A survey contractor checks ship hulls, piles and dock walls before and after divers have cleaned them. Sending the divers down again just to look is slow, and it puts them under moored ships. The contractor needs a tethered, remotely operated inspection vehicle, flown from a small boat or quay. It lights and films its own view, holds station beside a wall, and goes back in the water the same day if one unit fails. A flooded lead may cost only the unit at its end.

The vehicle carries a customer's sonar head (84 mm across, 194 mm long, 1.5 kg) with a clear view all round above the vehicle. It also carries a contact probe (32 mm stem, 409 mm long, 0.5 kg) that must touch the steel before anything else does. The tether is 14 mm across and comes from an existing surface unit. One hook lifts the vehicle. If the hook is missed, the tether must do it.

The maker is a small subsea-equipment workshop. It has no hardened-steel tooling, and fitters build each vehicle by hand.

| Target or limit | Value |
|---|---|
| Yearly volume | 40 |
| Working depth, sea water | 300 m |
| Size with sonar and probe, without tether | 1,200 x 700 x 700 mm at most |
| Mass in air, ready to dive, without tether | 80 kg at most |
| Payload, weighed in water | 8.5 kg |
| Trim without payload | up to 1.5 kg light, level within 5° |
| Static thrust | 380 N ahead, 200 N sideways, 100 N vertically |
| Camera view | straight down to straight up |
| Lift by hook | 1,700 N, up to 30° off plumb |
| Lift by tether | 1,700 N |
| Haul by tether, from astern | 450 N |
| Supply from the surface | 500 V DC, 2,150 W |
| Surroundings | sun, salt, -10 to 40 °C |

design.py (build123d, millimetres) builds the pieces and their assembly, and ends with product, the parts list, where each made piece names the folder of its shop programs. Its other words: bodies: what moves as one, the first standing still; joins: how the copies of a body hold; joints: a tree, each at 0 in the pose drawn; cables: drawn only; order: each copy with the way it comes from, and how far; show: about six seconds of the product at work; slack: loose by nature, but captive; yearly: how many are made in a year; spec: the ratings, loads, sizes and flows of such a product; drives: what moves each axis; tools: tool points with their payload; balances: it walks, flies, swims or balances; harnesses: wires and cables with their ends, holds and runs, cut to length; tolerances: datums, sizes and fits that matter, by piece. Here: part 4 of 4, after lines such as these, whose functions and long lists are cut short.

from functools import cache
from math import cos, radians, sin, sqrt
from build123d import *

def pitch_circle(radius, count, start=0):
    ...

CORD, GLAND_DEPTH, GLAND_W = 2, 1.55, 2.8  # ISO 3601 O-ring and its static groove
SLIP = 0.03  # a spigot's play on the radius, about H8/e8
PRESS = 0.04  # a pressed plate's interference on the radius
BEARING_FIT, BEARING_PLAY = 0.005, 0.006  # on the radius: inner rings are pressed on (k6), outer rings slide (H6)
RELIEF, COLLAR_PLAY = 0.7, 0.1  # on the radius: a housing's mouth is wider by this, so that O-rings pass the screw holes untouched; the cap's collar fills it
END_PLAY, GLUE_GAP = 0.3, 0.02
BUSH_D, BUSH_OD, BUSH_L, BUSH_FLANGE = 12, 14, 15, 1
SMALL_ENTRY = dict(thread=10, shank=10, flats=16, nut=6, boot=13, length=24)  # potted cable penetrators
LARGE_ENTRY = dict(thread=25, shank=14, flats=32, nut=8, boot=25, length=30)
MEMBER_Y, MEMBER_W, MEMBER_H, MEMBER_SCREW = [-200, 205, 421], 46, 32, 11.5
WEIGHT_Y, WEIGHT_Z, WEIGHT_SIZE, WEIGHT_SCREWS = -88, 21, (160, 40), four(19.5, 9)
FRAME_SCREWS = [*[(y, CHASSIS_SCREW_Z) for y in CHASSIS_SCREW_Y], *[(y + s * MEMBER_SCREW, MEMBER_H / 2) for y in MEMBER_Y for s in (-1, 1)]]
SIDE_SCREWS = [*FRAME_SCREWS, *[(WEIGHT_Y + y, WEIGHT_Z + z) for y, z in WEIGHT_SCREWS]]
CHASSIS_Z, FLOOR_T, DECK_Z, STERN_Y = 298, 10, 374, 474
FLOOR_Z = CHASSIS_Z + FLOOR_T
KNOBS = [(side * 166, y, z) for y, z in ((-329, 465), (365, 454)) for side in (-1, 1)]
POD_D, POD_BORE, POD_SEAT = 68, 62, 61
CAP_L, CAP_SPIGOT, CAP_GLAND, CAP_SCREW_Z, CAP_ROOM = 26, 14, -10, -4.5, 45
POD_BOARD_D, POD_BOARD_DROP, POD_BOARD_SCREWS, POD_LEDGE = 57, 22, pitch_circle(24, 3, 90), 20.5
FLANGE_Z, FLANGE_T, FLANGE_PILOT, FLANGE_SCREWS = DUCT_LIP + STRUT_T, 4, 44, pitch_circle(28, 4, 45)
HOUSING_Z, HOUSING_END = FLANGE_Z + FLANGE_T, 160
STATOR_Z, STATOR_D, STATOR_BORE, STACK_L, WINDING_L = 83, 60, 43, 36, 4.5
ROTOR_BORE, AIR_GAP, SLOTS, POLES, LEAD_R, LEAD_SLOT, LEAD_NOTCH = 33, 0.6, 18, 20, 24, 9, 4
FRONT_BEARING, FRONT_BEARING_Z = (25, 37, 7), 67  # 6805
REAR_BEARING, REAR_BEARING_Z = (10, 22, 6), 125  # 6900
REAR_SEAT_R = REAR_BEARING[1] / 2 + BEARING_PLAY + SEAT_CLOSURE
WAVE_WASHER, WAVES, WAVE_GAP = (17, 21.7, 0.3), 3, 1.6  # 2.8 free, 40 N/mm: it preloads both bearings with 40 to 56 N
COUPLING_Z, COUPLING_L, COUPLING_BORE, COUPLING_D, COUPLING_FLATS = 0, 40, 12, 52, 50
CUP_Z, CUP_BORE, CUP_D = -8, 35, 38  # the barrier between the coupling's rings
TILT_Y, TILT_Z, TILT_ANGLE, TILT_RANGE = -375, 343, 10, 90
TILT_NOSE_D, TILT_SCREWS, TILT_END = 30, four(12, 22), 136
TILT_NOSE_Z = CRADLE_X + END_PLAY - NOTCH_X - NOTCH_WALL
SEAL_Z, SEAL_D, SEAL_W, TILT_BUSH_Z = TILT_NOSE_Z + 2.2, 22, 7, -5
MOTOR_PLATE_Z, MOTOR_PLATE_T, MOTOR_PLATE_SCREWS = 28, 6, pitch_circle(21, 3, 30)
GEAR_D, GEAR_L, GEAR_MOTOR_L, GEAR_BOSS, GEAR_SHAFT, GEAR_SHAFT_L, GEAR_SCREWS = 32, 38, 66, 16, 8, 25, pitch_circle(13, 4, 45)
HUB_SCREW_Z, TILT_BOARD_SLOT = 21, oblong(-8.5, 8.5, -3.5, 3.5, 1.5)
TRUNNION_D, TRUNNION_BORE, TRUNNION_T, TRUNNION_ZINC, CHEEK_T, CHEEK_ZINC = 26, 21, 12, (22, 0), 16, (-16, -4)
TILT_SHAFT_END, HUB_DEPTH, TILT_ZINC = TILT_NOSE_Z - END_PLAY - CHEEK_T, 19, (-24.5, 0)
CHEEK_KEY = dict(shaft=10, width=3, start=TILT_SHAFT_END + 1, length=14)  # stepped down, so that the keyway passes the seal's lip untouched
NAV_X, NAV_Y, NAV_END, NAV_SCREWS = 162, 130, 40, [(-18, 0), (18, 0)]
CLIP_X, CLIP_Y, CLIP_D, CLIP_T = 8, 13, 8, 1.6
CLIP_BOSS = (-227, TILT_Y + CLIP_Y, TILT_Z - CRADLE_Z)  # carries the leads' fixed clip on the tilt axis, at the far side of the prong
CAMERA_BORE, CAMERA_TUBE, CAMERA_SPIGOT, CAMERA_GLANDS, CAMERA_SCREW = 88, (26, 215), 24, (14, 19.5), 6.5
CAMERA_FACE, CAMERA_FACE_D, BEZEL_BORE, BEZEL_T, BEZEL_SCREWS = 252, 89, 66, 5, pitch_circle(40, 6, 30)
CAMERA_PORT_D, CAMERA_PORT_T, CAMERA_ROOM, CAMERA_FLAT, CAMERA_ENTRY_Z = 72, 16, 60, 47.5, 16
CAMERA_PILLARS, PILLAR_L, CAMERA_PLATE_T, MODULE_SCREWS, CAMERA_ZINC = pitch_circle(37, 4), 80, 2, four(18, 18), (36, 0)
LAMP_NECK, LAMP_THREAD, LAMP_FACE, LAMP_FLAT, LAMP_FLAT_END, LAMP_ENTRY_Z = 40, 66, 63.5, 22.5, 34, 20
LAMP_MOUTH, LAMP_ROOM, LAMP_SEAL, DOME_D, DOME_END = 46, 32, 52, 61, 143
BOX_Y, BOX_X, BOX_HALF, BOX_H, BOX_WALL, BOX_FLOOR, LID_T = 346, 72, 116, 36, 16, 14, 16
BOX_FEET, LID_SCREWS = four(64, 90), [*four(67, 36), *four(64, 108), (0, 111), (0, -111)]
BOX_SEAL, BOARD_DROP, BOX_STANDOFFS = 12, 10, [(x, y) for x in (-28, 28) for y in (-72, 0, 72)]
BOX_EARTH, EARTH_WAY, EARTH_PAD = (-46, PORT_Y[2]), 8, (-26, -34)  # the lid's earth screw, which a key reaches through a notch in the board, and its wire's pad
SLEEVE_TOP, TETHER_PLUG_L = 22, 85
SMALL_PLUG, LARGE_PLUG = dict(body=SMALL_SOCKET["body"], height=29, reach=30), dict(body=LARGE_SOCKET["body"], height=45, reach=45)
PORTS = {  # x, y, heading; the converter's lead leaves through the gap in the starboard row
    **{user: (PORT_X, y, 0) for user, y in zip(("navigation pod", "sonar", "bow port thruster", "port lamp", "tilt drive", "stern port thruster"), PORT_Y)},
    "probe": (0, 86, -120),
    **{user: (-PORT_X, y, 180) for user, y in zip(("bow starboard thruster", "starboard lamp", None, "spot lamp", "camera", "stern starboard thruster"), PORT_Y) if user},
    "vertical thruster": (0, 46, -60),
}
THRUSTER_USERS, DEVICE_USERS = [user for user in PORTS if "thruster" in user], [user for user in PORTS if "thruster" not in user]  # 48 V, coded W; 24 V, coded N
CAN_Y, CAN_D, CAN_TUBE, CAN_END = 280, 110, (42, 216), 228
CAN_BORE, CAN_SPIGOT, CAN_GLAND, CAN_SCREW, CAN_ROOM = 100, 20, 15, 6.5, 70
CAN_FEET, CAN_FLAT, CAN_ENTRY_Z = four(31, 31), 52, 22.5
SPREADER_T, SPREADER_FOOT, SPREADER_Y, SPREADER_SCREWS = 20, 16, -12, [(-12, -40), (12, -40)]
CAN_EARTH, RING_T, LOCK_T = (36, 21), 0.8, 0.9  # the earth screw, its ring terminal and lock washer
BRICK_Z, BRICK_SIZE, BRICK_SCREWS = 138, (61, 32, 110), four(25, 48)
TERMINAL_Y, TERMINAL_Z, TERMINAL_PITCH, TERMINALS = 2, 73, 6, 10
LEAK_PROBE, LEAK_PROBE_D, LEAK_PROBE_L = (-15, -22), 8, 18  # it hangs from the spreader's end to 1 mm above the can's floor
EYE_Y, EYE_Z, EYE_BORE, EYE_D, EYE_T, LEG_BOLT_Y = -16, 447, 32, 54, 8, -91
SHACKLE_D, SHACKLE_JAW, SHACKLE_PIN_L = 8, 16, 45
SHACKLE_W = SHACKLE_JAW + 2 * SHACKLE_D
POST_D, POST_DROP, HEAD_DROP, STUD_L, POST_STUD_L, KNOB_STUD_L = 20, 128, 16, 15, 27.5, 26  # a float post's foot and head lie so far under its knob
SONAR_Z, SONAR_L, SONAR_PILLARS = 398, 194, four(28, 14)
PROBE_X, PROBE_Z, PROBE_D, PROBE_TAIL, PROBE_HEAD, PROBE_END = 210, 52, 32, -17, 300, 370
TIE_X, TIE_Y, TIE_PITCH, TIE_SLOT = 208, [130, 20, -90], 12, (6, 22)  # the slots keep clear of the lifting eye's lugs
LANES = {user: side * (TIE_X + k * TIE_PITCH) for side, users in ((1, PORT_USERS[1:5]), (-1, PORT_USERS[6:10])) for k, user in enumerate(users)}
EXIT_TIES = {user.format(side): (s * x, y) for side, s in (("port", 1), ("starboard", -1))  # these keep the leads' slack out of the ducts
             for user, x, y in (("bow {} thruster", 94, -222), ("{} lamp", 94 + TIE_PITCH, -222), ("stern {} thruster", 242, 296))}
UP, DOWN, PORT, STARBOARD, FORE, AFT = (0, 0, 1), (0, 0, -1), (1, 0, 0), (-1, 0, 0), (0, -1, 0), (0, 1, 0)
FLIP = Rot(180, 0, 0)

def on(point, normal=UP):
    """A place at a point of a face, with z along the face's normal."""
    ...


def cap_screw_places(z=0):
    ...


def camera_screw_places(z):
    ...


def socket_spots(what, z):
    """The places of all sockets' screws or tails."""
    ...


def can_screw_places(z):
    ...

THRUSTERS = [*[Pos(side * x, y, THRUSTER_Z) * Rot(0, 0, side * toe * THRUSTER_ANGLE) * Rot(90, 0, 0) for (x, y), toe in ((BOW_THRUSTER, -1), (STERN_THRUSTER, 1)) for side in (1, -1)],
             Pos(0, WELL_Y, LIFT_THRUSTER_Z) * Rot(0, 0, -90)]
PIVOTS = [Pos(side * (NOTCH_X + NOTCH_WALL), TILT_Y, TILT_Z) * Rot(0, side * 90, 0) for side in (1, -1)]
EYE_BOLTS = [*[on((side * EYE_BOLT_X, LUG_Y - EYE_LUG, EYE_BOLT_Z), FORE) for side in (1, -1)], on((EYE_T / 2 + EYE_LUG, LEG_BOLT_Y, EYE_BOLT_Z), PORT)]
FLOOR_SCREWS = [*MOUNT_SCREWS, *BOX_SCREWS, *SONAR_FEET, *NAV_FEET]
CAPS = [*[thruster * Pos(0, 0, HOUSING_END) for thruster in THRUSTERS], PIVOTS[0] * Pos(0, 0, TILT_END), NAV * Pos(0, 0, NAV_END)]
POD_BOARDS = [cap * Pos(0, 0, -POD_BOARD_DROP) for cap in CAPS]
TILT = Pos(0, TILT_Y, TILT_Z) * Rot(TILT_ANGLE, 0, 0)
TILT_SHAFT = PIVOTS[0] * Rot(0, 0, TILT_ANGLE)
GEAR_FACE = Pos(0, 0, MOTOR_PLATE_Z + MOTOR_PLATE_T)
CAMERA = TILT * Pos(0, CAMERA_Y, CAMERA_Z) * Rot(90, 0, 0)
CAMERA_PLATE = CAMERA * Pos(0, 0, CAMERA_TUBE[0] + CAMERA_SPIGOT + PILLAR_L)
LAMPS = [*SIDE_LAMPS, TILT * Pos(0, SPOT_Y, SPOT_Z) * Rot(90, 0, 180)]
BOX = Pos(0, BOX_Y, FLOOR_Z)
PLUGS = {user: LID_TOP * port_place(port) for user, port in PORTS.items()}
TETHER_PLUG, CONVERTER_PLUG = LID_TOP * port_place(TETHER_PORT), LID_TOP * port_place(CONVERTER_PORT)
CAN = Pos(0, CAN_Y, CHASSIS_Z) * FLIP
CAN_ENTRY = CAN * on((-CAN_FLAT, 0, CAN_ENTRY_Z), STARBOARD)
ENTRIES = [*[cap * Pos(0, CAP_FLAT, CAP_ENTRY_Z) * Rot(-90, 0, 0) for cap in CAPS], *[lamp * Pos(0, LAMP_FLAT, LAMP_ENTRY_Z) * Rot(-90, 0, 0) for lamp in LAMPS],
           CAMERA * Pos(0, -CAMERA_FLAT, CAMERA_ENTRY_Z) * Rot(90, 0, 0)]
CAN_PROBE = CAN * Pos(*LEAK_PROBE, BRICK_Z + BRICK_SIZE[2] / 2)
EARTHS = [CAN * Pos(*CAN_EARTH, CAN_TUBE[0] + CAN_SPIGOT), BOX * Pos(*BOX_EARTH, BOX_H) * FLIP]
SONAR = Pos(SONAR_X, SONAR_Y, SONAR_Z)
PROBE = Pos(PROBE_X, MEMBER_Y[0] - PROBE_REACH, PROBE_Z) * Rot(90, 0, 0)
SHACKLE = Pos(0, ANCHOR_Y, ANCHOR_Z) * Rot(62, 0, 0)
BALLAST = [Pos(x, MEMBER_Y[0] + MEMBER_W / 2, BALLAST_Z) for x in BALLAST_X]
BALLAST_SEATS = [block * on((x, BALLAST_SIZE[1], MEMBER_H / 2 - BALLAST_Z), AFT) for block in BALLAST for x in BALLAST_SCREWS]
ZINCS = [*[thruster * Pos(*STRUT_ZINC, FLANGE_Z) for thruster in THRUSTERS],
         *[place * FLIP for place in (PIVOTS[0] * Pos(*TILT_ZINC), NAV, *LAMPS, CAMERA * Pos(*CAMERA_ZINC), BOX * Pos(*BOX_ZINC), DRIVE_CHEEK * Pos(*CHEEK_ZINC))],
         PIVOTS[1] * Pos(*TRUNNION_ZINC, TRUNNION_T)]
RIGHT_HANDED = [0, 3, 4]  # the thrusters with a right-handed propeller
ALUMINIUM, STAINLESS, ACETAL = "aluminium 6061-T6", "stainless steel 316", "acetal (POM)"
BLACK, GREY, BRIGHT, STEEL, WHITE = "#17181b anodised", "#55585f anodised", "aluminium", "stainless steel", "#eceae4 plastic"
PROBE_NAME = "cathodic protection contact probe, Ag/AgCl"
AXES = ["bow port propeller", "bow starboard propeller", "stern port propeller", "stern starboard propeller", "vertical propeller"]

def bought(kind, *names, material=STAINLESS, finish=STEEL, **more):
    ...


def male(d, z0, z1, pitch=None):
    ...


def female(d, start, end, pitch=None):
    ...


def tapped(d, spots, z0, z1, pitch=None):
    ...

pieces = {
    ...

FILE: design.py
    **bought("leak probe with sponge tip, M4 stud and two leads, 5 V", "Leak probe", material=ACETAL, finish=WHITE, grams=2, threads=[male(4, 0, -6)]),

    **bought("colour zoom camera module 24 V 4 W, balanced video, RS-485", "Camera module", material="plastics and glass", finish="black plastic", grams=260, threads=tapped(3, MODULE_SCREWS, 0, 8)),
    **bought("isolated DC-DC converter 500 V to 48 V 2200 W and 24 V 150 W, 97%", "Converter module", material="aluminium, potted", finish="dark grey plastic", grams=640,
             threads=[female(4, (x, SPREADER_Y, BRICK_Z + z), (x, SPREADER_Y + 12, BRICK_Z + z)) for x, z in BRICK_SCREWS]),
    **bought("scanning sonar head 675 kHz, 24 V 10 W, 300 m", "Sonar", material="anodised aluminium and polyurethane", finish="#1f3150 plastic", grams=1500, threads=tapped(6, SONAR_PILLARS, 0, 14)),
    **bought(PROBE_NAME, "Probe stem", material=ACETAL, finish=WHITE, grams=330),
    **bought(PROBE_NAME, "Probe head", material=ACETAL, finish="black plastic", grams=180),
    **bought(PROBE_NAME, "Probe tip", grams=23),
    **bought("toughened borosilicate sight glass DIN 7080, 63 x 15", "Lamp glass", material="glass", finish="clear"),
    **bought("worm-drive hose clip DIN 3017, 110 to 130, 12 wide, A4", "Band clamp", flexible=True),
    **bought("loop cable clamp, bore 8, for M4", "Cable clip", material="PA6", finish="black plastic"),
    **bought("D shackle 8 mm, jaw 16, bolt type, A4: bow", "Shackle"),
    **bought("bolt of an 8 mm shackle, A4", "Shackle pin", threads=[male(SHACKLE_D, 2 - SHACKLE_W, -SHACKLE_PIN_L)]),
    **bought("zinc disc anode 50 x 12", "Anode", material="zinc", finish="zinc"),
    **bought("zinc button anode 16 x 10", "Housing anode", material="zinc", finish="zinc"),
}
pieces["Chassis"]["threads"] = [female(12, (x, y, z - POST_DROP), (x, y, CHASSIS_Z)) for x, y, z in KNOBS]


def sealing(bore, land, *glands):
    """The fits of a spigot for this bore: its land, and the floor of each O-ring groove."""
    return [(bore / 2 - SLIP, land, "h8"), *[(bore / 2 - GLAND_DEPTH, z, "h9") for z in glands]]


# Seats that seal, slide, run or are pressed, as (radius, z, band on the size as drawn); the bearing plate keeps 0.04 to 0.08 of interference
SEATS = {
    "Motor housing": [(POD_SEAT / 2, REAR_BEARING_Z + 3, "H6"), (POD_BORE / 2, HOUSING_END + CAP_GLAND, "H8"), (FLANGE_PILOT / 2, HOUSING_Z + 5, "H8"), (STATOR_D / 2 + SLIP, STATOR_Z + 10, "H8")],
    "Bearing plate": [(POD_SEAT / 2 + PRESS, REAR_BEARING_Z + 3, "h6"), (REAR_SEAT_R, REAR_BEARING_Z + 3, "JS6")],
    "Barrier": [(FRONT_BEARING[1] / 2 + BEARING_PLAY, FRONT_BEARING_Z + 3, "JS6"), *sealing(FLANGE_PILOT, HOUSING_Z + 2, HOUSING_Z + 5), *sealing(FLANGE_PILOT, FLANGE_Z - 5),
                (BUSH_D / 2 - SLIP, CUP_Z - 10, "h7"), (CUP_BORE / 2, COUPLING_Z + 10, "H9"), (CUP_D / 2, COUPLING_Z + 10, "h9")],
    "Motor shaft": [(FRONT_BEARING[0] / 2 + BEARING_FIT, FRONT_BEARING_Z + 3, "js6"), (REAR_BEARING[0] / 2 + BEARING_FIT, REAR_BEARING_Z + 3, "h6"),
                    (COUPLING_BORE / 2 - GLUE_GAP, COUPLING_Z + 5, "h7"), (ROTOR_BORE / 2 - GLUE_GAP, STATOR_Z, "h7"), (ROTOR_BORE / 2 - GLUE_GAP, STATOR_Z + STACK_L, "h7")],
    "Strut": [(FLANGE_PILOT / 2 + 0.05, FLANGE_Z - 5, "H9")],
    "End cap": sealing(POD_BORE, CAP_GLAND - 2, CAP_GLAND),
    "Navigation housing": [(POD_BORE / 2, NAV_END + CAP_GLAND, "H8")],
    "Tilt housing": [(POD_BORE / 2, TILT_END + CAP_GLAND, "H8"), (POD_SEAT / 2, MOTOR_PLATE_Z + 3, "H8"), (BUSH_OD / 2, TILT_BUSH_Z - 5, "H7"), (SEAL_D / 2, SEAL_Z + 3, "H8")],
    "Motor plate": sealing(POD_SEAT, MOTOR_PLATE_Z + 3),
    "Tilt shaft": [(BUSH_D / 2 - SLIP, SEAL_Z + 3, "h7"), (CHEEK_KEY["shaft"] / 2 - 0.01, TILT_SHAFT_END + 5, "h7"), (GEAR_SHAFT / 2, HUB_SCREW_Z - 5, "H7")],
    "Drive cheek": [(CHEEK_KEY["shaft"] / 2, CHEEK_T / 2, "H7")],
    "Trunnion": [(TRUNNION_D / 2 - 0.08, TILT_NOSE_Z - 5, "h9"), (TILT_NOSE_D / 2, -5, "h10")],
    "Idler cheek": [(-TRUNNION_D / 2, CHEEK_T / 2, "H10")],
    "Camera tube": [(CAMERA_BORE / 2, z + way * CAMERA_GLANDS[0], "H8") for z, way in zip(CAMERA_TUBE, (1, -1))],
    "Camera cap": sealing(CAMERA_BORE, *[CAMERA_TUBE[0] + z for z in (CAMERA_SPIGOT - 2, *CAMERA_GLANDS)]),
    "Camera nose": [*sealing(CAMERA_BORE, *[CAMERA_TUBE[1] - z for z in (CAMERA_SPIGOT - 2, *CAMERA_GLANDS)]), (CAMERA_PORT_D / 2, CAMERA_FACE - 5, "H8")],
    "Camera window": [(CAMERA_PORT_D / 2 - SLIP, CAMERA_FACE - 5, "h9"), (CAMERA_PORT_D / 2 - GLAND_DEPTH, CAMERA_FACE - CAMERA_PORT_T + 5, "h9")],
    "Converter can": [(CAN_BORE / 2, z + way * CAN_GLAND, "H8") for z, way in zip(CAN_TUBE, (1, -1))],
    "Converter head": sealing(CAN_BORE, CAN_TUBE[0] + CAN_SPIGOT - 2, CAN_TUBE[0] + CAN_GLAND),
    "Converter base": sealing(CAN_BORE, CAN_TUBE[1] - CAN_SPIGOT + 2, CAN_TUBE[1] - CAN_GLAND),
}
for bore, mouths, collars in (  # each collar keeps 0.2 to 0.37 of play in its mouth
        (POD_BORE, [("Motor housing", HOUSING_END - 1), ("Tilt housing", TILT_END - 1), ("Navigation housing", NAV_END - 1)], [("End cap", -1)]),
        (CAMERA_BORE, [("Camera tube", CAMERA_TUBE[0] + 1), ("Camera tube", CAMERA_TUBE[1] - 1)], [("Camera cap", CAMERA_TUBE[0] + 1), ("Camera nose", CAMERA_TUBE[1] - 1)]),
        (CAN_BORE, [("Converter can", CAN_TUBE[0] + 1), ("Converter can", CAN_TUBE[1] - 1)], [("Converter head", CAN_TUBE[0] + 1), ("Converter base", CAN_TUBE[1] - 1)])):
    for places, play, band in ((mouths, 0, "H9"), (collars, COLLAR_PLAY, "h9")):
        for name, z in places:
            SEATS[name].append((bore / 2 + RELIEF - play, z, band))
# The four lengths that set the wave washer's gap to 0.2 either way, each from a datum (radius, z) to a shoulder
PRELOAD_CHAIN = {
    "Motor housing": ((POD_BORE / 2, HOUSING_Z), (POD_SEAT / 2 - 0.25, REAR_BEARING_Z)),
    "Barrier": ((POD_BORE / 2, HOUSING_Z), (CUP_BORE / 2 + 0.5, FRONT_BEARING_Z)),
    "Motor shaft": ((FRONT_BEARING[0] / 2 + 0.8, FRONT_BEARING_Z + FRONT_BEARING[2]), (REAR_BEARING[0] / 2 + 0.8, REAR_BEARING_Z)),
    "Bearing plate": ((POD_LEDGE, REAR_BEARING_Z), (REAR_BEARING[1] / 2 - 1.5, REAR_BEARING_Z + REAR_BEARING[2] + WAVE_GAP)),
}
FACE_SEALS = {"Lamp body": (0, (LAMP_SEAL + GLAND_W) / 2, LAMP_FACE), "Junction box": (0, BOX_HALF - BOX_SEAL, BOX_H)}  # the middle of each groove's mouth
tolerances = {
    **{name: {"general": "ISO 2768-mK", "features": [{"at": [0, radius, z], "size": band, "ra": 0.8} for radius, z, band in seats]} for name, seats in SEATS.items()},
    **{name: {"general": "ISO 2768-mK", "datums": [[x, y - CORD, z]], "features": [{"at": [x, y, z - GLAND_DEPTH], "place": 0.05, "ra": 0.8}]} for name, (x, y, z) in FACE_SEALS.items()},
}
for name, (datum, shoulder) in PRELOAD_CHAIN.items():
    tolerances[name]["datums"] = [[0, *datum]]
    tolerances[name]["features"].append({"at": [0, *shoulder], "place": 0.05})


# ---------------------------------------------------------------- order of assembly
def copies(name, count=1, unit=0):
    """The names of the count copies that belong to this unit."""
    return [f"{name}-{unit * count + k + 1}" for k in range(count)]


def one(name, unit=0):
    return f"{name}-{unit + 1}"


def point(place, x=0, y=0, z=0):
    return [round(v, 3) for v in (place * Pos(x, y, z)).position]


def way(place, direction):
    return [round(v, 6) for v in (place * Pos(*direction)).position - place.position]


def put(names, direction=None, travel=40, place=Location(), **more):
    step = {"put": [names] if isinstance(names, str) else names, **more}
    return {**step, "from": way(place, direction), "travel": travel} if direction else step


def group(name, steps, direction, travel, place=Location()):
    return [{"group": name, "steps": steps}, put("@" + name, direction, travel, place)]


def propeller(k):
    return one("Right propeller", RIGHT_HANDED.index(k)) if k in RIGHT_HANDED else one("Left propeller", k - 1)


def zinc(k):
    return [put(one(name, k), UP, 20, ZINCS[k]) for name in ("Housing anode", "Housing anode screw")]


def close_pod(k, board):
    """The board, then the cap with its seal, penetrator and plug."""
    cap = CAPS[k]
    return [put(board, UP, 40, cap), put(copies("Pod board screw, thread lock", 3, k), UP, 40, cap),
            *group(f"cap {k + 1}", [put(one("End cap", k)), put(one("Cap O-ring", k), DOWN, 20, cap), put(one("Penetrator", k), AFT, 20, cap),
                                    put(one("Test plug", k) if k < 6 else "Depth sensor-1", UP, 20, cap)], UP, 30, cap),
            *[put(name, UP, 20, cap * seat) for name, seat in zip(copies("Cap screw, thread lock", 3, k), cap_screw_places())]]


def thruster_steps(k):
    """The rotor slides in from the barrier's side and comes out that way, so no press acts through the balls."""
    t = THRUSTERS[k]
    bushes, washers = copies("Hub bush", 2, k), copies("Thrust washer", 2, k)
    return [put(one("Motor housing", k)), put([one("Motor stator", k), one("Motor windings", k)], UP, 90, t),
            put(one("Bearing plate", k), UP, 50, t), put(one("Wave washer", k), DOWN, 80, t),
            *group(f"rotor {k + 1}", [put(one("Motor shaft", k)), put(one("Motor rotor", k), UP, 60, t),
                                      put([one("Front bearing inner ring", k), one("Front bearing outer ring", k)], DOWN, 80, t),
                                      put([one("Rear bearing inner ring", k), one("Rear bearing outer ring", k)], UP, 20, t),
                                      put(one("Shaft key", k), PORT, 20, t), put(one("Coupling inner ring", k), DOWN, 40, t)], DOWN, 80, t),
            *group(f"barrier {k + 1}", [put(one("Barrier", k)), put(one("Barrier O-ring", k), UP, 20, t)], DOWN, 90, t),
            put(one("Strut", k), DOWN, 120, t), *[put(copies(name, 4, k), DOWN, 40, t) for name in ("Barrier toothed washer", "Barrier screw, thread lock")],
            *zinc(k), *close_pod(k, one("Thruster board", k)),
            *group(f"propeller {k + 1}", [put(propeller(k)), put(bushes[0], UP, 60, t), put(bushes[1], DOWN, 20, t), put(one("Coupling outer ring", k), UP, 40, t)], DOWN, 90, t),
            put(washers[0], DOWN, 20, t), put(one("Tail cone", k), DOWN, 20, t), put(washers[1], DOWN, 20, t), put(one("Cone screw, thread lock", k), DOWN, 70, t),
            put(one("Duct", k), DOWN, 140, t), put(copies("Duct screw", 4, k), UP, 40, t),
            put(one("Thruster mount", k), AFT, 20, t), put(copies("Strut screw, thread lock", 2, k), AFT, 30, t)]


def lamp_steps(k):
    lamp = LAMPS[k]
    front = [one("Lamp dome", k), one("Lamp collar", k)] if k < 2 else ["Reflector-1", "Lamp glass-1", "Lamp bezel-1"]
    return [put(one("Lamp body", k)), put(one("Penetrator", 7 + k), AFT, 20, lamp), put(one("Lamp board", k), UP, 30, lamp), put(copies("Lamp board screw", 2, k), UP, 30, lamp),
            put(one("Lamp O-ring", k), UP, 20, lamp), *[put(name, UP, 120, lamp) for name in front], *zinc(7 + k)]


def ring_of_screws(name, unit, place, seats):
    return [put(screw, UP, 20, place * seat) for screw, seat in zip(copies(name, 3, unit), seats)]


converter_steps = [
    put("Converter head-1"), put("Can O-ring-1", UP, 20, CAN), put("Power penetrator-1", UP, 30, CAN_ENTRY),
    *group("module", [put("Heat spreader-1"), put("Converter module-1", AFT, 20, CAN), put(copies("Converter module screw", 4), FORE, 40, CAN), put("Leak probe-1", UP, 20, CAN)], UP, 20, CAN),
    put("Earth lock washer-1", UP, 20, CAN), put("Earth screw-1", UP, 20, CAN),
    put(copies("Spreader screw", 2), UP, 30, CAN), put("Converter can-1", UP, 180, CAN), *ring_of_screws("Can screw", 0, CAN, can_screw_places(0)),
    *group("can base", [put("Converter base-1"), put("Can O-ring-2", DOWN, 20, CAN), put("Anode-1", UP, 20, CAN), put("Anode screw-1", UP, 30, CAN),
                        put("Test plug-9", UP, 20, CAN)], UP, 30, CAN),
    *ring_of_screws("Can screw", 1, CAN, can_screw_places(0))]
BOARD_RECEPTACLES = [*copies("Port receptacle", len(PORTS)), *copies("Power receptacle", 2)]
box_steps = [
    put("Junction box-1"), *zinc(11), put("Box O-ring-1", UP),
    *group("lid", [put("Junction lid-1"), put(copies("Box standoff", len(BOX_STANDOFFS)), DOWN), put("Earth lock washer-2", DOWN), put("Earth screw-2", DOWN),
                   *group("junction board", [put("Junction board-1"), put(BOARD_RECEPTACLES, UP)], DOWN, 40), put(copies("Box board screw", len(BOX_STANDOFFS)), DOWN),
                   put([*copies("Device socket", len(DEVICE_USERS)), *copies("Thruster socket", len(THRUSTER_USERS)), "Tether socket-1", "Power socket-1"], UP),
                   put(copies("Socket screw, thread lock", len(socket_spots("screws", 0))), UP)], UP, 30),
    put(copies("Lid toothed washer", len(LID_SCREWS)), UP), put(copies("Lid screw", len(LID_SCREWS)), UP), put("Test plug-8", UP)]
tilt_steps = [
    put("Tilt housing-1"), put("Tilt bush-1", PORT, 170), put("Shaft seal-1", STARBOARD),
    *group("gear motor", [put(["Tilt gear motor-1", "Tilt gear motor shaft-1"]), put("Motor plate-1", STARBOARD), put(copies("Gear motor screw, thread lock", 4), STARBOARD),
                          put("Tilt thrust washer-1", STARBOARD), put("Gear motor key-1", PORT, 20, TILT_SHAFT), put("Tilt shaft-1", STARBOARD),
                          put("Hub set screw, thread lock-1", AFT, 20, TILT_SHAFT), put(copies("Tilt standoff", 3), PORT, 20)], PORT, 200),
    put(copies("Motor plate screw, thread lock", 3), PORT, 130), *close_pod(5, "Tilt board-1"), *zinc(5),
    put("Pivot block-1", STARBOARD, 60), put(copies("Prong screw, thread lock", 4), STARBOARD), put("Cheek key-1", PORT, 20, TILT_SHAFT), put("Drive cheek-1", STARBOARD, 20),
    put("Cheek set screw, thread lock-1", DOWN, 20, TILT), *zinc(12), put("Stop sleeve-1", STARBOARD, 20), put("Tilt stop screw-1", STARBOARD)]
camera_steps = [
    put("Camera cap-1"), put(copies("Camera O-ring", 2), UP, 30, CAMERA), put("Penetrator-11", FORE, 20, CAMERA), put(copies("Camera standoff", 4), UP, 20, CAMERA),
    *group("camera module", [put("Camera plate-1"), put("Camera module-1", UP, 20, CAMERA), put(copies("Module screw", 4), DOWN, 20, CAMERA)], UP, 20, CAMERA),
    put(copies("Camera plate screw", 4), UP, 20, CAMERA), put("Camera tube-1", UP, 230, CAMERA), *ring_of_screws("Camera screw", 0, CAMERA, camera_screw_places(0)),
    *group("camera nose", [put("Camera nose-1"), put(copies("Camera O-ring", 2, 1), DOWN, 30, CAMERA),
                           *group("window", [put("Camera window-1"), put("Window O-ring-1", DOWN, 20, CAMERA)], UP, 30, CAMERA),
                           put("Camera bezel-1", UP, 20, CAMERA), put(copies("Bezel screw", 6), UP, 20, CAMERA)], UP, 60, CAMERA),
    *ring_of_screws("Camera screw", 1, CAMERA, camera_screw_places(0)), put("Test plug-7", DOWN, 20, CAMERA), *zinc(10)]
cradle_steps = [
    put("Cradle-1"), put(["Lamp bracket-1", "Cable clip-1"], DOWN, 20, TILT), put(copies("Cradle screw", 3), DOWN, 20, TILT),
    *group("spot lamp", lamp_steps(2), FORE, 60, TILT), put(copies("Spot lamp screw, thread lock", 2), AFT, 20, TILT)]
platform_steps = [  # the leads are laid into the idler cheek before it is screwed on, and the trunnion is slipped over them by its slot
    *cradle_steps, *group("tilt drive", tilt_steps, PORT, 60), put("Idler cheek-1", STARBOARD, 30), put(copies("Cheek screw", 4), UP, 40, TILT),
    *group("camera", camera_steps, UP, 80, TILT), put(copies("Band clamp", 2), in_place="threaded"),
    *group("trunnion", [put("Trunnion-1"), *zinc(13), put("Pivot block-2", DOWN, 60), put(copies("Prong screw, thread lock", 4, 1), PORT)], STARBOARD, 30)]
BALLAST_NUTS = {"Bow member-1": copies("Ballast barrel nut", 12), "Middle member-1": copies("Ballast barrel nut", 4, 3), "Stern member-1": copies("Ballast barrel nut", 4, 4)}
bow_member_steps = [
    put("Bow member-1"), put(copies("Barrel nut", 26)[14:18], UP), put(BALLAST_NUTS["Bow member-1"], UP), put("Probe clamp-1", UP), put(copies("Probe clamp screw", 4), UP, 60),
    put(["Probe stem-1", "Probe head-1", "Probe tip-1"], FORE, 70), put("Probe set screw-1", STARBOARD, 20),
    put(copies("Ballast block", len(BALLAST)), AFT), *[put(copies(name, len(BALLAST_SEATS)), AFT, 90) for name in ("Ballast lock washer", "Ballast screw")]]


def floor_screws(first, count):
    """Washers and screws through the tray's floor."""
    return [put(copies(name, len(FLOOR_SCREWS))[first:first + count], UP, 22, FLOOR_SCREWS[first]) for name in ("Floor washer", "Floor screw, thread lock")]


order = [
    put("Chassis-1"), put(copies("Barrel nut", 14), UP),
    put("Tether post-1", UP, 90), put("Post washer-1", STARBOARD), put("Post bolt-1", STARBOARD, 70), put("Post washer-2", PORT), put("Post lock nut-1", PORT),
    *group("converter", converter_steps, DOWN, 40), put(copies("Converter screw, thread lock", 4), UP),
    *group("junction box", box_steps, UP, 80), *floor_screws(16, 4),
    *[step for k in range(4) for step in (*group(f"thruster {k + 1}", thruster_steps(k), DOWN, 40), *floor_screws(4 * k, 4))],
    *group("thruster 5", thruster_steps(4), UP, 180),
    put(copies("Floor washer", len(FLOOR_SCREWS) + 4)[-4:], PORT, 22), put(copies("Well screw, thread lock", 4), PORT, 27),
    *group("lifting eye", [put("Eye bridge-1"), put("Lifting eye-1", UP, 80)], UP, 150),
    *[put(one(name, k), side, travel, bolt) for k, bolt in enumerate(EYE_BOLTS) for name, side, travel in (("Lug washer", UP, 20), ("Lug bolt", UP, 55), ("Lug lock nut", DOWN, 20))],
    *group("navigation pod", [put("Navigation housing-1"), *close_pod(6, "Navigation board-1"), *zinc(6)], UP, 80), *floor_screws(24, 2),
    *group("sonar", [put("Sonar-1"), put(copies("Sonar standoff", 4), DOWN, 20)], UP, 80), *floor_screws(20, 4),
    *[step for k in range(2) for step in group(f"side lamp {k + 1}", lamp_steps(k), DOWN, 30)], put(copies("Side lamp screw, thread lock", 4), UP),
    *group("camera platform", platform_steps, UP, 180), put(copies("Pivot block screw", 4), UP), put("Cable clip-2", UP), put("Clip screw-1", UP),
    put("Load plate-1", DOWN), put("Tie rod-1", DOWN), put("Tie foot-1", DOWN),  # the rod's stud goes in with high-strength thread lock
    *group("middle member", [put("Middle member-1"), put(copies("Barrel nut", 26)[18:22], UP), put(BALLAST_NUTS["Middle member-1"], UP)], DOWN, 30),
    put("Tie washer-1", DOWN), put("Tie screw, thread lock-1", DOWN, 100),
    put("Port frame-1", PORT), *group("bow member", bow_member_steps, DOWN, 100),
    *group("stern member", [put("Stern member-1"), put(copies("Barrel nut", 26)[22:], UP), put(BALLAST_NUTS["Stern member-1"], UP)], DOWN, 50),
    put("Starboard frame-1", STARBOARD), put(["Port weight-1", "Starboard weight-1"], DOWN, 50),
    *[put(copies(name, len(spots), k), side) for k, side in enumerate((PORT, STARBOARD))
      for name, spots in (("Frame washer", SIDE_SCREWS), ("Frame screw, thread lock", FRAME_SCREWS), ("Weight screw, thread lock", WEIGHT_SCREWS))],
    *[put(names, side) for k, side in enumerate((PORT, STARBOARD)) for names in (one("Name plate", k), copies("Name plate screw", 2, k))],
    put(copies("Bumper", 2), FORE), put(copies("Bumper screw", 4), FORE, 50), put(copies("Bumper insert", 2), FORE),
    put([*copies("Device plug", len(DEVICE_USERS)), *copies("Thruster plug", len(THRUSTER_USERS))], UP), put("Converter plug-1", UP),
    *group("floats", [put("Float-1"), put("Bow float-1", DOWN)], UP, 290), put(copies("Float post", len(KNOBS)), UP, 160),
    put("Fairing-1", UP, 240), put(copies("Fairing knob", len(KNOBS)), UP), put("Sonar guard-1", UP, 120), put("Guard set screw-1", FORE),
    put("Tether plug-1", UP, 130), put("Shackle-1", AFT, 60, SHACKLE), put("Shackle pin-1", PORT, 60), put("Shackle lock nut-1", STARBOARD, 20),
]

SPINNING = ["Motor rotor", "Motor shaft", "Shaft key", "Front bearing inner ring", "Rear bearing inner ring", "Coupling inner ring", "Coupling outer ring"]
TILTING = {"Tilt gear motor shaft": 1, "Tilt shaft": 1, "Gear motor key": 1, "Cheek key": 1, "Hub set screw, thread lock": 1, "Drive cheek": 1, "Idler cheek": 1, "Cheek set screw, thread lock": 1,
           "Cradle": 1, "Cheek screw": 4, "Band clamp": 2, "Cable clip": 1, "Lamp bracket": 1, "Cradle screw": 3, "Camera tube": 1, "Camera cap": 1, "Camera nose": 1, "Camera window": 1, "Camera bezel": 1, "Camera O-ring": 4,
           "Window O-ring": 1, "Camera screw": 6, "Bezel screw": 6, "Camera standoff": 4, "Camera plate": 1, "Camera module": 1, "Module screw": 4, "Camera plate screw": 4,
           "Reflector": 1, "Lamp glass": 1, "Lamp bezel": 1, "Spot lamp screw, thread lock": 2}
bodies = {
    "frame": ["Chassis-1"],
    **{axis: [propeller(k), *copies("Hub bush", 2, k), *[one(name, k) for name in SPINNING]] for k, axis in enumerate(AXES)},
    "camera": [*[copy for name, count in TILTING.items() for copy in copies(name, count)], "Lamp body-3", "Lamp board-3", "Lamp O-ring-3", *copies("Lamp board screw", 2, 2),
               "Penetrator-10", "Penetrator-11", *[one(name, k) for name in ("Housing anode", "Housing anode screw") for k in (9, 10, 12)], "Test plug-7"],
    "shackle": ["Shackle-1", "Shackle pin-1", "Shackle lock nut-1"],
}
joins = [
    *[[one(a, k), one(b, k), how] for k in range(5) for a, b, how in (
        ("Motor stator", "Motor housing", "glue"), ("Motor rotor", "Motor shaft", "glue"), ("Coupling inner ring", "Motor shaft", "glue"), ("Bearing plate", "Motor housing", "press"),
        ("Front bearing inner ring", "Motor shaft", "press"), ("Rear bearing inner ring", "Motor shaft", "press"))],
    ["Bow float-1", "Float-1", "glue"],
    ["Lifting eye-1", "Eye bridge-1", "weld"],  # 4 mm TIG fillets, all round
    *[[nut, bar, "press"] for bar, nuts in BALLAST_NUTS.items() for nut in nuts],
    ["Gear motor key-1", "Tilt gear motor shaft-1", "press"],
    *[[one("Coupling outer ring", k), propeller(k), "glue"] for k in range(5)],
    *[[bush, propeller(k), "press"] for k in range(5) for bush in copies("Hub bush", 2, k)],
    *[[name, "Tilt housing-1", "press"] for name in ("Tilt bush-1", "Shaft seal-1")],
    *[[one("Bumper insert", k), one("Bumper", k), "glue"] for k in range(2)],
    *[[band, held, "clamp"] for band in copies("Band clamp", 2) for held in ("Camera tube-1", "Cradle-1")],
    *[[receptacle, "Junction board-1", "solder"] for receptacle in BOARD_RECEPTACLES],
    # Each plug is pushed on by hand and held by its screwed locking sleeve
    *[[one(f"{kind} plug", k), one(f"{kind} socket", k), "press"] for kind, users in (("Device", DEVICE_USERS), ("Thruster", THRUSTER_USERS)) for k in range(len(users))],
    ["Tether plug-1", "Tether socket-1", "press"], ["Converter plug-1", "Power socket-1", "press"],
]


# ---------------------------------------------------------------- wiring
# 500 V, 4.3 A: from the surface unit, whose breaker and stop button cut all drives, down the tether and through the junction box to the converter.
# Earth: the tether's middle core reaches the junction box's lid and the converter's head, each by a wire to a locked screw of its own on bare metal; the surface unit watches the insulation.
# Toothed washers bond the box to its lid; the can's screws, in bare countersinks and threads, bond can and base to the head.
# 48 V, at most 36.5 A of the converter's 46, with cores for 41: through a 12 A fuse and a lead to each thruster board, which drives its motor and reads its Hall sensors.
# A thruster takes 390 W at full thrust. Its driver holds the supply current to those 8.1 A, so it gives its 3 N m up to about 500 rpm, to start and reverse.
# When all five run, each driver holds it to 7.3 A, or 350 W, so that the surface unit's 2150 W suffice.
# Leaks: four probes under the junction board and one in the converter's can reach down to the floors, and share an input of the junction board.
# 24 V, 4 A: from the converter through a 2 A fuse and a lead to the tilt board (gear motor, encoder), the navigation board (compass, depth sensor,
# contact probe), the three lamp boards, the camera and the sonar. The junction board repeats the tether's RS-485 link, which has a reference core, to each
# unit through two fusible resistors, so that a flooded or cut lead takes only its own unit off the bus. Video and sonar have their own pairs in the tether.
# Cores are (net, contact at the junction box, colour, amps), in the order of the unit's own plug.
BUS = [("RS485_A", 3, "white", 0.05), ("RS485_B", 6, "violet", 0.05)]
THRUSTER_CORES = [("+48V", 1, "red", 4.1), ("+48V", 2, "red", 4.1), BUS[0], ("GND", 4, "black", 4.1), ("GND", 5, "black", 4.1), BUS[1]]
NODE_CORES = [("24V_IN", 1, "red", 0.7), ("GND", 4, "black", 0.7), *BUS]
PROBE_CORES = [("CP_CELL", 2, "blue", 0.001), ("CP_TIP", 5, "brown", 0.001)]
CAMERA_CORES = [*NODE_CORES, ("VIDEO_P", 2, "yellow", 0.02), ("VIDEO_N", 5, "grey", 0.02)]
SONAR_CORES = [*NODE_CORES[:2], ("SONAR_A", 3, "white", 0.05), ("SONAR_B", 6, "violet", 0.05)]
EARTH_CORE = ("PE", 11, "green-yellow 1.5 mm2", 0.01)
CONVERTER_CORES = [("HV_P", 2, "brown", 4.3), ("HV_N", 1, "blue", 4.3), ("+24V", 3, "orange", 4), *[("+48V", contact, "red 4 mm2", 13.5) for contact in (4, 5, 6)],
                   *[("GND", contact, "black", 11.2) for contact in (7, 8, 9, 10)]]
LEAK_CORES = [("LEAK", 12, "white 0.5 mm2", 0.001), ("GND", 13, "grey 0.5 mm2", 0.001)]
TETHER_CORES = [("HV_P", 1, "brown 1.5 mm2", 4.3), ("HV_N", 2, "blue 1.5 mm2", 4.3), ("VIDEO_P", 3, "yellow", 0.02), ("VIDEO_N", 4, "grey", 0.02), ("LINK_A", 5, "white", 0.05),
                ("LINK_B", 6, "violet", 0.05), ("LINK_REF", 7, "black", 0.01), ("SONAR_A", 9, "orange", 0.05), ("SONAR_B", 10, "pink", 0.05), EARTH_CORE]
THRUSTER_CABLE, NODE_CABLE = ("6x0.75 PUR cable, twisted pairs", 7.5), ("4x0.34 PUR cable, twisted pairs", 5.4)
ON_BOARD = {"after": "Converter plug-1"}  # leads are tied down and plugged in once all units are on the chassis
COIL_Y, COIL_R = -134, 68  # the probe's spare lead, on the bow member


def end(copy, by, place, **more):
    """A wire end at the origin of a place, leaving along its z."""
    return {"on": copy, "by": by, "at": point(place), "out": way(place, UP), "row": way(place, PORT), **more}


def boot(plug):
    """Where the lead leaves an angled plug."""
    return on((plug["reach"], 0, plug["height"]), PORT)


def port(user):
    kind, users, code, size = ("Thruster", THRUSTER_USERS, "W", "M12 power 6") if user in THRUSTER_USERS else ("Device", DEVICE_USERS, "N", "M12 6")
    k = users.index(user)
    return end(one(f"{kind} socket", k), size, PLUGS[user] * boot(SMALL_PLUG), drawn=one(f"{kind} plug", k), amps=10, keyed=f"coding {code} and label")


def wet(k):
    return end(one("Penetrator", k), "mould", ENTRIES[k] * Pos(0, 0, SMALL_ENTRY["length"]))


def dry(k, pitch):
    return end(one("Penetrator", k), "lead", ENTRIES[k] * Pos(0, 0, -SMALL_ENTRY["shank"]) * FLIP, pitch=pitch)


def cable(kind, cores, start="box", finish="unit"):
    return {"kind": kind[0], "d": kind[1], "from": start, "to": finish, "cores": [[net, str(contact), str(k), *rest] for k, (net, contact, *rest) in enumerate(cores, 1)]}


def ties(user, d):
    bars = {f"tie {k + 1}": (LANES[user], y) for k, y in enumerate(TIE_Y) if user in LANES} | ({"exit": EXIT_TIES[user]} if user in EXIT_TIES else {})
    return {name: {"tie": "Chassis-1", "at": [*bar, FLOOR_Z + d / 2 + 0.2], "along": FORE} for name, bar in bars.items()}


def along_tray(user, length, count=len(TIE_Y), out=None):
    """From a port out under the float, then from tie to tie."""
    x, y = LANES[user], BOX_Y + PORTS[user][1]
    side = 1 if x > 0 else -1
    out = out or [[side * 135, y - 4, 364], [x - side * 15, y - 45, 352], [x, min(215, y - 70), 336]]
    return [length, *out, "tie 1", *[stop for k in range(1, count) for stop in (TIE_Y[k - 1] - TIE_Y[k] + 1, f"tie {k + 1}")]]


def lead(user, unit, kind, cores, via, holds=None):
    """A moulded lead from the junction box to a unit."""
    used = {name: tie for name, tie in ties(user, kind[1]).items() if name in via}
    return {"name": f"{user.capitalize()} lead", **ON_BOARD, "ends": {"box": port(user), "unit": unit}, "holds": used | (holds or {}),
            "runs": [["box", *via, "unit"]], "cables": [cable(kind, cores)]}


def pigtail(name, after, a, b, via, cores, signal="AWG26 PTFE", power="AWG20 PTFE"):
    """Single wires inside a housing, pin to pin."""
    return {"name": name, "after": after, "ends": {"a": a, "b": b}, "runs": [{"via": ["a", *via, "b"], "dressed": True}],
            "wires": [[net, f"a.{k}", f"b.{k}", f"{power if amps > 1 else signal} {colour.split()[0]}", amps] for k, (net, _, colour, amps) in enumerate(cores, 1)]}


def points(place, *spots):
    return [point(place, *spot) for spot in spots]


def pod_pigtail(k, name, board, cores, *last):
    """From the penetrator once round the cap's room, so that the cap can be held off to plug it in."""
    via = [0, *points(POD_BOARDS[k], (0, 14, 34), (14, 6, 35), (13, -10, 35), (-2, -15, 35), *last)]
    return pigtail(f"{name} pigtail", one("Pod board screw, thread lock", 3 * k), dry(k, 1.4), {"board": board, "ref": "J1"}, via, cores)


def motor_leads(k):
    """Long enough to stand out of the housing's mouth with their plugs on, while the bearing plate and the board go in over them."""
    board, windings, top = one("Thruster board", k), one("Motor windings", k), STATOR_Z + STACK_L + 8
    phases = [(f"PHASE_{p}", 0, colour, 6.6) for p, colour in zip("UVW", ("yellow", "white", "blue"))]
    halls = [("+5V", 0, "red", 0.02), ("GND", 0, "black", 0.02), *[(f"HALL_{p}", 0, colour, 0.002) for p, colour in zip("UVW", ("yellow", "white", "blue"))]]
    return [pigtail(f"Thruster {k + 1} {name}", one("Pod board screw, thread lock", 3 * k), end(windings, "lead", THRUSTERS[k] * Pos(side * LEAD_R, 0, top) * Rot(0, 0, -90), pitch=pitch),
                    {"board": board, **plug}, [0, *points(POD_BOARDS[k], *loop)], cores, "AWG28 PTFE", "AWG18 PTFE")
            for name, side, pitch, plug, loop, cores in (("phases", 1, 2, {"ref": "J2", "amps": 8}, [(24, 1, 1), (18, 9, 12), (16, 12, 21), (16, 6, 27)], phases),
                                                         ("Hall sensors", -1, 1.2, {"ref": "J3"}, [(-24.5, 0, 2), (-24, 4, 8), (-20, 8, 13), (-18, 8, 19), (-19, 3, 22)], halls))]


def converter_pigtail():
    """From the penetrator to the module's terminals, the earth screw and the leak probe."""
    pins = {str(k): point(CAN_ENTRY, x, y, -LARGE_ENTRY["shank"]) for k, (x, y) in enumerate([*pitch_circle(8, TERMINALS), (0, 0), (0, 4), (0, -4)], 1)}
    harness = pigtail("Converter pigtail", "Spreader screw-1", end("Power penetrator-1", "lead", CAN_ENTRY * Pos(0, 0, -LARGE_ENTRY["shank"]) * FLIP, pins=pins),
                      end("Converter module-1", "ferrule", CAN * Pos(0, TERMINAL_Y, TERMINAL_Z) * FLIP, pitch=TERMINAL_PITCH),
                      [0, *points(CAN, (0, TERMINAL_Y, CAN_ENTRY_Z))], CONVERTER_CORES, power="AWG14 silicone 600 V")
    face = SPREADER_Y + BRICK_SIZE[1] + 1.2
    harness["ends"] |= {"earth": end("Earth screw-1", "ring M4", EARTHS[0] * Rot(0, -90, 0)), "leak": end("Leak probe-1", "lead", CAN_PROBE * on((0, LEAK_PROBE_D / 2, 5), AFT), pitch=1.2)}
    harness["holds"] = {name: {"by": "tape", "on": "Converter module-1", "at": point(CAN, LEAK_PROBE[0], face, BRICK_Z + z), "along": UP} for name, z in (("upper", -40), ("lower", 30))}
    harness["runs"] += [{"via": ["a", 0, *points(CAN, (-20, 4, CAN_ENTRY_Z), (-5, 20, 30), (8, CAN_EARTH[1], 64)), "earth"], "dressed": True},
                        {"via": ["a", 0, *points(CAN, (-24, 5, 26), (-18, 20, 45)), "upper", 71, "lower", 0, *points(CAN_PROBE, (0, face - LEAK_PROBE[1] + 1, 0), (0, 36, 6)), "leak"], "dressed": True}]
    harness["wires"] += [["PE", f"a.{EARTH_CORE[1]}", "earth.1", "1.5 mm2 silicone 600 V green-yellow"],
                         *[[net, f"a.{contact}", f"leak.{k}", f"AWG24 PTFE 600 V {colour.split()[0]}", amps] for k, (net, contact, colour, amps) in enumerate(LEAK_CORES, 1)]]
    return harness


def side_leads(k, side, s, to_bow, to_lamp, across=200):
    """The leads of the two thrusters and the lamp on one side; s is the sign of x there."""
    bow, stern, lamp = f"bow {side} thruster", f"stern {side} thruster", f"{side} lamp"
    return [
        lead(bow, wet(k), THRUSTER_CABLE, THRUSTER_CORES,
             [*along_tray(bow, to_bow), across, [s * 150, -156, 316], "exit", 198, [s * 91, -290, 303], [s * 98, -355, 281]]),
        lead(stern, wet(2 + k), THRUSTER_CABLE, THRUSTER_CORES, [270, [s * 140, 426, 362], [s * 215, 376, 330], "exit", 125, [s * 246, 248, 303]]),
        lead(lamp, wet(7 + k), NODE_CABLE, NODE_CORES,
             [*along_tray(lamp, to_lamp), across, [s * 165, -160, 316], "exit", 235, [s * 102, -290, 303], [s * 128, -368, 286]])]


COIL_TIES = {f"turn {k + 1}": {"tie": "Bow member-1", "at": [0, MEMBER_Y[0] - 4 - 7 * k, MEMBER_H + 3], "along": PORT} for k in range(3)}

coil = [stop for k in (1, 2) for stop in (455 + 44 * k, *[[x, COIL_Y + y, MEMBER_H + 6 + 5 * k] for x, y in pitch_circle(COIL_R + 7 * k, 6, -90)[1:]], f"turn {k + 1}")]
GRIP = [-110, 322, 556], [-380, 530, 240]  # the ends of the tether's mesh grip
harnesses = [
    *side_leads(0, "port", 1, 325, 370), *side_leads(1, "starboard", -1, 260, 300),
    lead("vertical thruster", wet(4), THRUSTER_CABLE, THRUSTER_CORES, [435, [27, 335, 388], [28, 250, 385], [72, 185, 386], [87, 152, 379], [92, 108, 368], [94, 72, 380], [94, 58, 425]]),
    lead("tilt drive", wet(5), NODE_CABLE, NODE_CORES, [*along_tray("tilt drive", 420), 234]),
    lead("navigation pod", wet(6), ("6x0.34 PUR cable, twisted pairs", 6.2), [*NODE_CORES, *PROBE_CORES], [140, [138, 238, 366]]),
    lead("sonar", end("Sonar-1", "mould", SONAR * Pos(0, 0, -24) * FLIP), NODE_CABLE, SONAR_CORES, [*along_tray("sonar", 280, 2), 152, [204, -40, 314], [172, -55, 328]]),
    lead("probe", end("Probe head-1", "mould", PROBE * on((0, 16, PROBE_HEAD + 26), (0, 1, -1)) * Pos(0, 0, 32)), ("orange 2x0.5 PUR cable", 5.6), PROBE_CORES,
         [*along_tray("probe", 425, 2, [[-26, 375, 385], [-27, 328, 378], [-28, 245, 378], [-70, 205, 350], [-180, 180, 325]]),
          590, [-195, -60, 316], [-145, -102, 318], [-82, -110, 305], [-62, -115, 220], [-74, -135, 80], [-55, -190, 42], "turn 1", *coil, 550, [100, -240, 55], [175, -380, 92], [210, -580, 108]], COIL_TIES),
    # These two leads twist along the tilt axis, through the hollow trunnion; they come with their plugs, and are laid in through the slots of trunnion and idler cheek.
    # Both clips are closed with the camera level, so the 225 mm between them take 90 degrees each way: 400 degrees a metre, where the thicker lead bears 446.
    {"name": "Camera and spot lamp leads", "after": "Band clamp-2",
     "ends": {"lamp port": port("spot lamp") | ON_BOARD, "camera port": port("camera") | ON_BOARD, "lamp": wet(9), "camera": wet(10)},
     "holds": {**{name: tie | ON_BOARD for name, tie in ties("spot lamp", CLIP_D).items()}, "clip": {"by": "Cable clip-1", "at": point(TILT, CLIP_X), "along": PORT},
               "fixed clip": {"by": "Cable clip-2", "at": [CLIP_BOSS[0], TILT_Y, TILT_Z], "along": PORT, "after": "Cable clip-2"}},
     "runs": [["lamp port", *along_tray("spot lamp", 380), 312, [-242, -200, 316], [-245, -290, 324], [-250, -350, 340], "fixed clip", CLIP_X - CLIP_BOSS[0] + 2, "clip"],
              ["camera port", 420, [-135, 392, 364], [-232, 350, 354], [-250, 215, 338], "tie 1"],
              ["clip", 180, *points(TILT, (28, 3, -25), (22, -8, -80), (8, -35, -104)), "lamp"],
              ["clip", 186, *points(TILT, (28, 22, -8), (20, 80, -20), (3, 130, -20)), "camera"]],
     "cables": [cable(("4x0.14 PUR robot cable, twisted pairs", 3.9), NODE_CORES, "lamp port", "lamp"), cable(("6x0.14 PUR robot cable, twisted pairs", 4.5), CAMERA_CORES, "camera port", "camera")]},
    {"name": "Converter lead", **ON_BOARD,  # plug and penetrator bond to its polyurethane jacket
     "ends": {"box": end("Power socket-1", "M23 13", CONVERTER_PLUG * boot(LARGE_PLUG), drawn="Converter plug-1", amps=25, keyed="coding W"),
              "unit": end("Power penetrator-1", "mould", CAN_ENTRY * Pos(0, 0, LARGE_ENTRY["length"]))},
     "runs": [{"via": ["box", 252, [-95, 326, 400], [-148, 303, 338], "unit"], "cover": "spiral"}],
     "cables": [cable(("13x2.5 PUR cable 600 V", 17), [*CONVERTER_CORES, EARTH_CORE, *LEAK_CORES])]},
    {"name": "Lid earth", "after": "Earth screw-2", "ends": {"board": {"board": "Junction board-1", "ref": "J22", "out": UP}, "lid": end("Earth screw-2", "ring M4", EARTHS[1] * Rot(0, 90, 0)) | {"row": DOWN}},
     "runs": [{"via": ["board", 0, *points(BOX * Pos(*EARTH_PAD, BOX_H - 3), (-4, -5, 0), (-6, -13, 0), (0, -18, 0), (6, -11, 0), (6, 5, 0), (0, 14, 1)), "lid"], "dressed": True}],
     "wires": [["PE", "board.1", "lid.1", "1.5 mm2 PTFE green-yellow"]]},
    # The first metre of 300; its two power cores and the earth core are 1.5 mm2
    {"name": "Tether",
     "ends": {"box": end("Tether socket-1", "M23 13", TETHER_PLUG * Pos(0, 0, TETHER_PLUG_L), drawn="Tether plug-1", amps=25, keyed="coding N"), "unit": {"by": "open", "at": [-430, 555, 20], "out": [0.2, -0.1, 1]}},
     "holds": {"grip": {"at": GRIP[0], "along": [-0.7, 0.38, -0.6]}, "tail": {"at": GRIP[1], "along": [-0.28, 0.15, -0.95]}},
     "runs": [["box", 295, [14, 264, 520], [0, 272, 585], [-60, 298, 598], "grip"], {"via": ["grip", 515, [-200, 420, 495], [-329, 500, 368], "tail"], "cover": "olive braid"}, ["tail", 228, "unit"]],
     "cables": [cable(("yellow 10x0.34 PUR cable 600 V, twisted pairs, aramid braid", 14), TETHER_CORES)]},
    *[pod_pigtail(k, f"Thruster {k + 1}", one("Thruster board", k), THRUSTER_CORES, (-11, -3, 33)) for k in range(5)],
    *[leads for k in range(5) for leads in motor_leads(k)],
    pod_pigtail(5, "Tilt drive", "Tilt board-1", NODE_CORES, (-10, 0, 28), (0, 10, 21)),
    pod_pigtail(6, "Navigation pod", "Navigation board-1", [*NODE_CORES, *PROBE_CORES], (-13, -2, 28), (0, 12, 21)),
    pigtail("Tilt motor leads", "Tilt board-1", end("Tilt gear motor-1", "lead", PIVOTS[0] * GEAR_FACE * Pos(0, 0, GEAR_MOTOR_L), pitch=1.5), {"board": "Tilt board-1", "ref": "J2"},
            [0, *points(POD_BOARDS[5], (0, 0, 0), (0, 2, 21), (0, -10, 21))],
            [("MOTOR_1", 0, "red", 0.4), ("MOTOR_2", 0, "white", 0.4), ("+5V", 0, "blue", 0.02), ("GND", 0, "black", 0.02), ("ENC_A", 0, "yellow", 0.002), ("ENC_B", 0, "violet", 0.002)]),
    pigtail("Depth sensor leads", "Navigation board-1", end("Depth sensor-1", "lead", CAPS[6] * Pos(0, 0, CAP_L - 8) * FLIP, pitch=1.2), {"board": "Navigation board-1", "ref": "J2"},
            [0, *points(POD_BOARDS[6], (0, 0, 27), (13, 3, 22), (14, -12, 20), (0, -13, 19))],
            [("+3V3", 0, "red", 0.01), ("SCL", 0, "violet", 0.001), ("SDA", 0, "white", 0.001), ("GND", 0, "black", 0.01)], "AWG28 PTFE"),
    *[pigtail(f"Lamp {k + 1} pigtail", one("Penetrator", 7 + k), dry(7 + k, 1.4), {"board": one("Lamp board", k), "ref": "J1"},
              [0, *points(LAMPS[k], (0, 5, 20), (10, 0, 17), (3, -11, 16), (-10, -5, 17), (-7, 2, 24), (0, 0, 29))], NODE_CORES) for k in range(3)],
    pigtail("Camera pigtail", "Camera plate screw-1", dry(10, 1.2), end("Camera module-1", "JST PH 6", CAMERA_PLATE * Pos(0, 0, CAMERA_PLATE_T) * FLIP),
            [0, *points(CAMERA, (0, -10, CAMERA_ENTRY_Z), (0, 18, 60), (0, 0, 110))], CAMERA_CORES),
    converter_pigtail(),
]
cords = [{"d": 4, "finish": "stainless steel", "through": [["frame", point(SHACKLE, x, y), out], ["frame", GRIP[0], [-0.5, 0.85, 0]]]}  # both legs of the cable grip's eye
         for x, y, out in ((-4, 31, [-0.8, 0.6, 0.1]), (2, 33, [-0.1, 0.98, 0.1]))]


product = {
    "name": "Seaeye Falcon underwater inspection ROV",
    "yearly": 40,
    "pieces": pieces,
    "bodies": bodies,
    "joins": joins,
    "tolerances": tolerances,
    "joints": [*[{"name": axis, "type": "hinge", "on": "frame", "moves": axis, "at": point(t, z=FRONT_BEARING_Z), "axis": way(t, UP)} for axis, t in zip(AXES, THRUSTERS)],
               {"name": "camera tilt", "type": "hinge", "on": "frame", "moves": "camera", "at": point(TILT), "axis": PORT, "range": [-TILT_RANGE - TILT_ANGLE, TILT_RANGE - TILT_ANGLE]},
               {"name": "shackle", "type": "hinge", "on": "frame", "moves": "shackle", "at": point(SHACKLE), "axis": PORT, "slack": True}],
    "drives": [*[{"joint": axis, "by": [one("Motor stator", k), one("Motor rotor", k)], "rated": 1.8, "peak": 3, "speed": 9000} for k, axis in enumerate(AXES)],
               {"joint": "camera tilt", "by": ["Tilt gear motor-1", "Tilt gear motor shaft-1"], "rated": 4, "peak": 6, "speed": 36}],
    # In sea water it floats 0.8 kg light and level within 2 degrees. Ballast blocks (5.3 kg in water) and trim weights (2.4 kg) come off for a payload, or move aft to level it.
    "tools": [{"on": "Bow member-1", "at": [0, MEMBER_Y[0], MEMBER_H], "payload_kg": 8.5}],
    "balances": True,
    "harnesses": harnesses,
    "cables": cords,
    "order": order,
    "show": [{"move": {AXES[4]: -720, "camera tilt": 55}, "seconds": 1.5},
             {"move": {AXES[0]: 1080, AXES[1]: -1080, AXES[2]: -1080, AXES[3]: 1080, "camera tilt": -10}, "seconds": 2},
             {"move": {AXES[0]: 1800, AXES[1]: -360, AXES[2]: -1800, AXES[3]: 360, AXES[4]: 0, "camera tilt": -60}, "seconds": 1.5},
             {"move": {AXES[0]: 2520, AXES[1]: -1080, AXES[2]: -2520, AXES[3]: 1080, AXES[4]: 720, "camera tilt": 0}, "seconds": 1.7}],
    # The mass is that of the bare vehicle, without sonar and probe.
    "spec": {"grams": 60000, "depth_m": 300, "volts": 500, "watts": 2150, "ip": 68, "use": "under water, sea", "celsius": [-10, 40], "rpm": 1500,
             "loads": [*[{"on": "Lifting eye-1", "newtons": 1700, "way": way(slant, UP), "at": [0, EYE_Y, EYE_Z + EYE_BORE / 2]} for slant in (Location(), Rot(30, 0, 0), Rot(0, 30, 0))],
                       *[{"on": "Tether post-1", "newtons": newtons, "way": pull, "at": point(SHACKLE)} for newtons, pull in ((1700, way(Rot(-41, 0, 0), UP)), (450, AFT))]]},
}
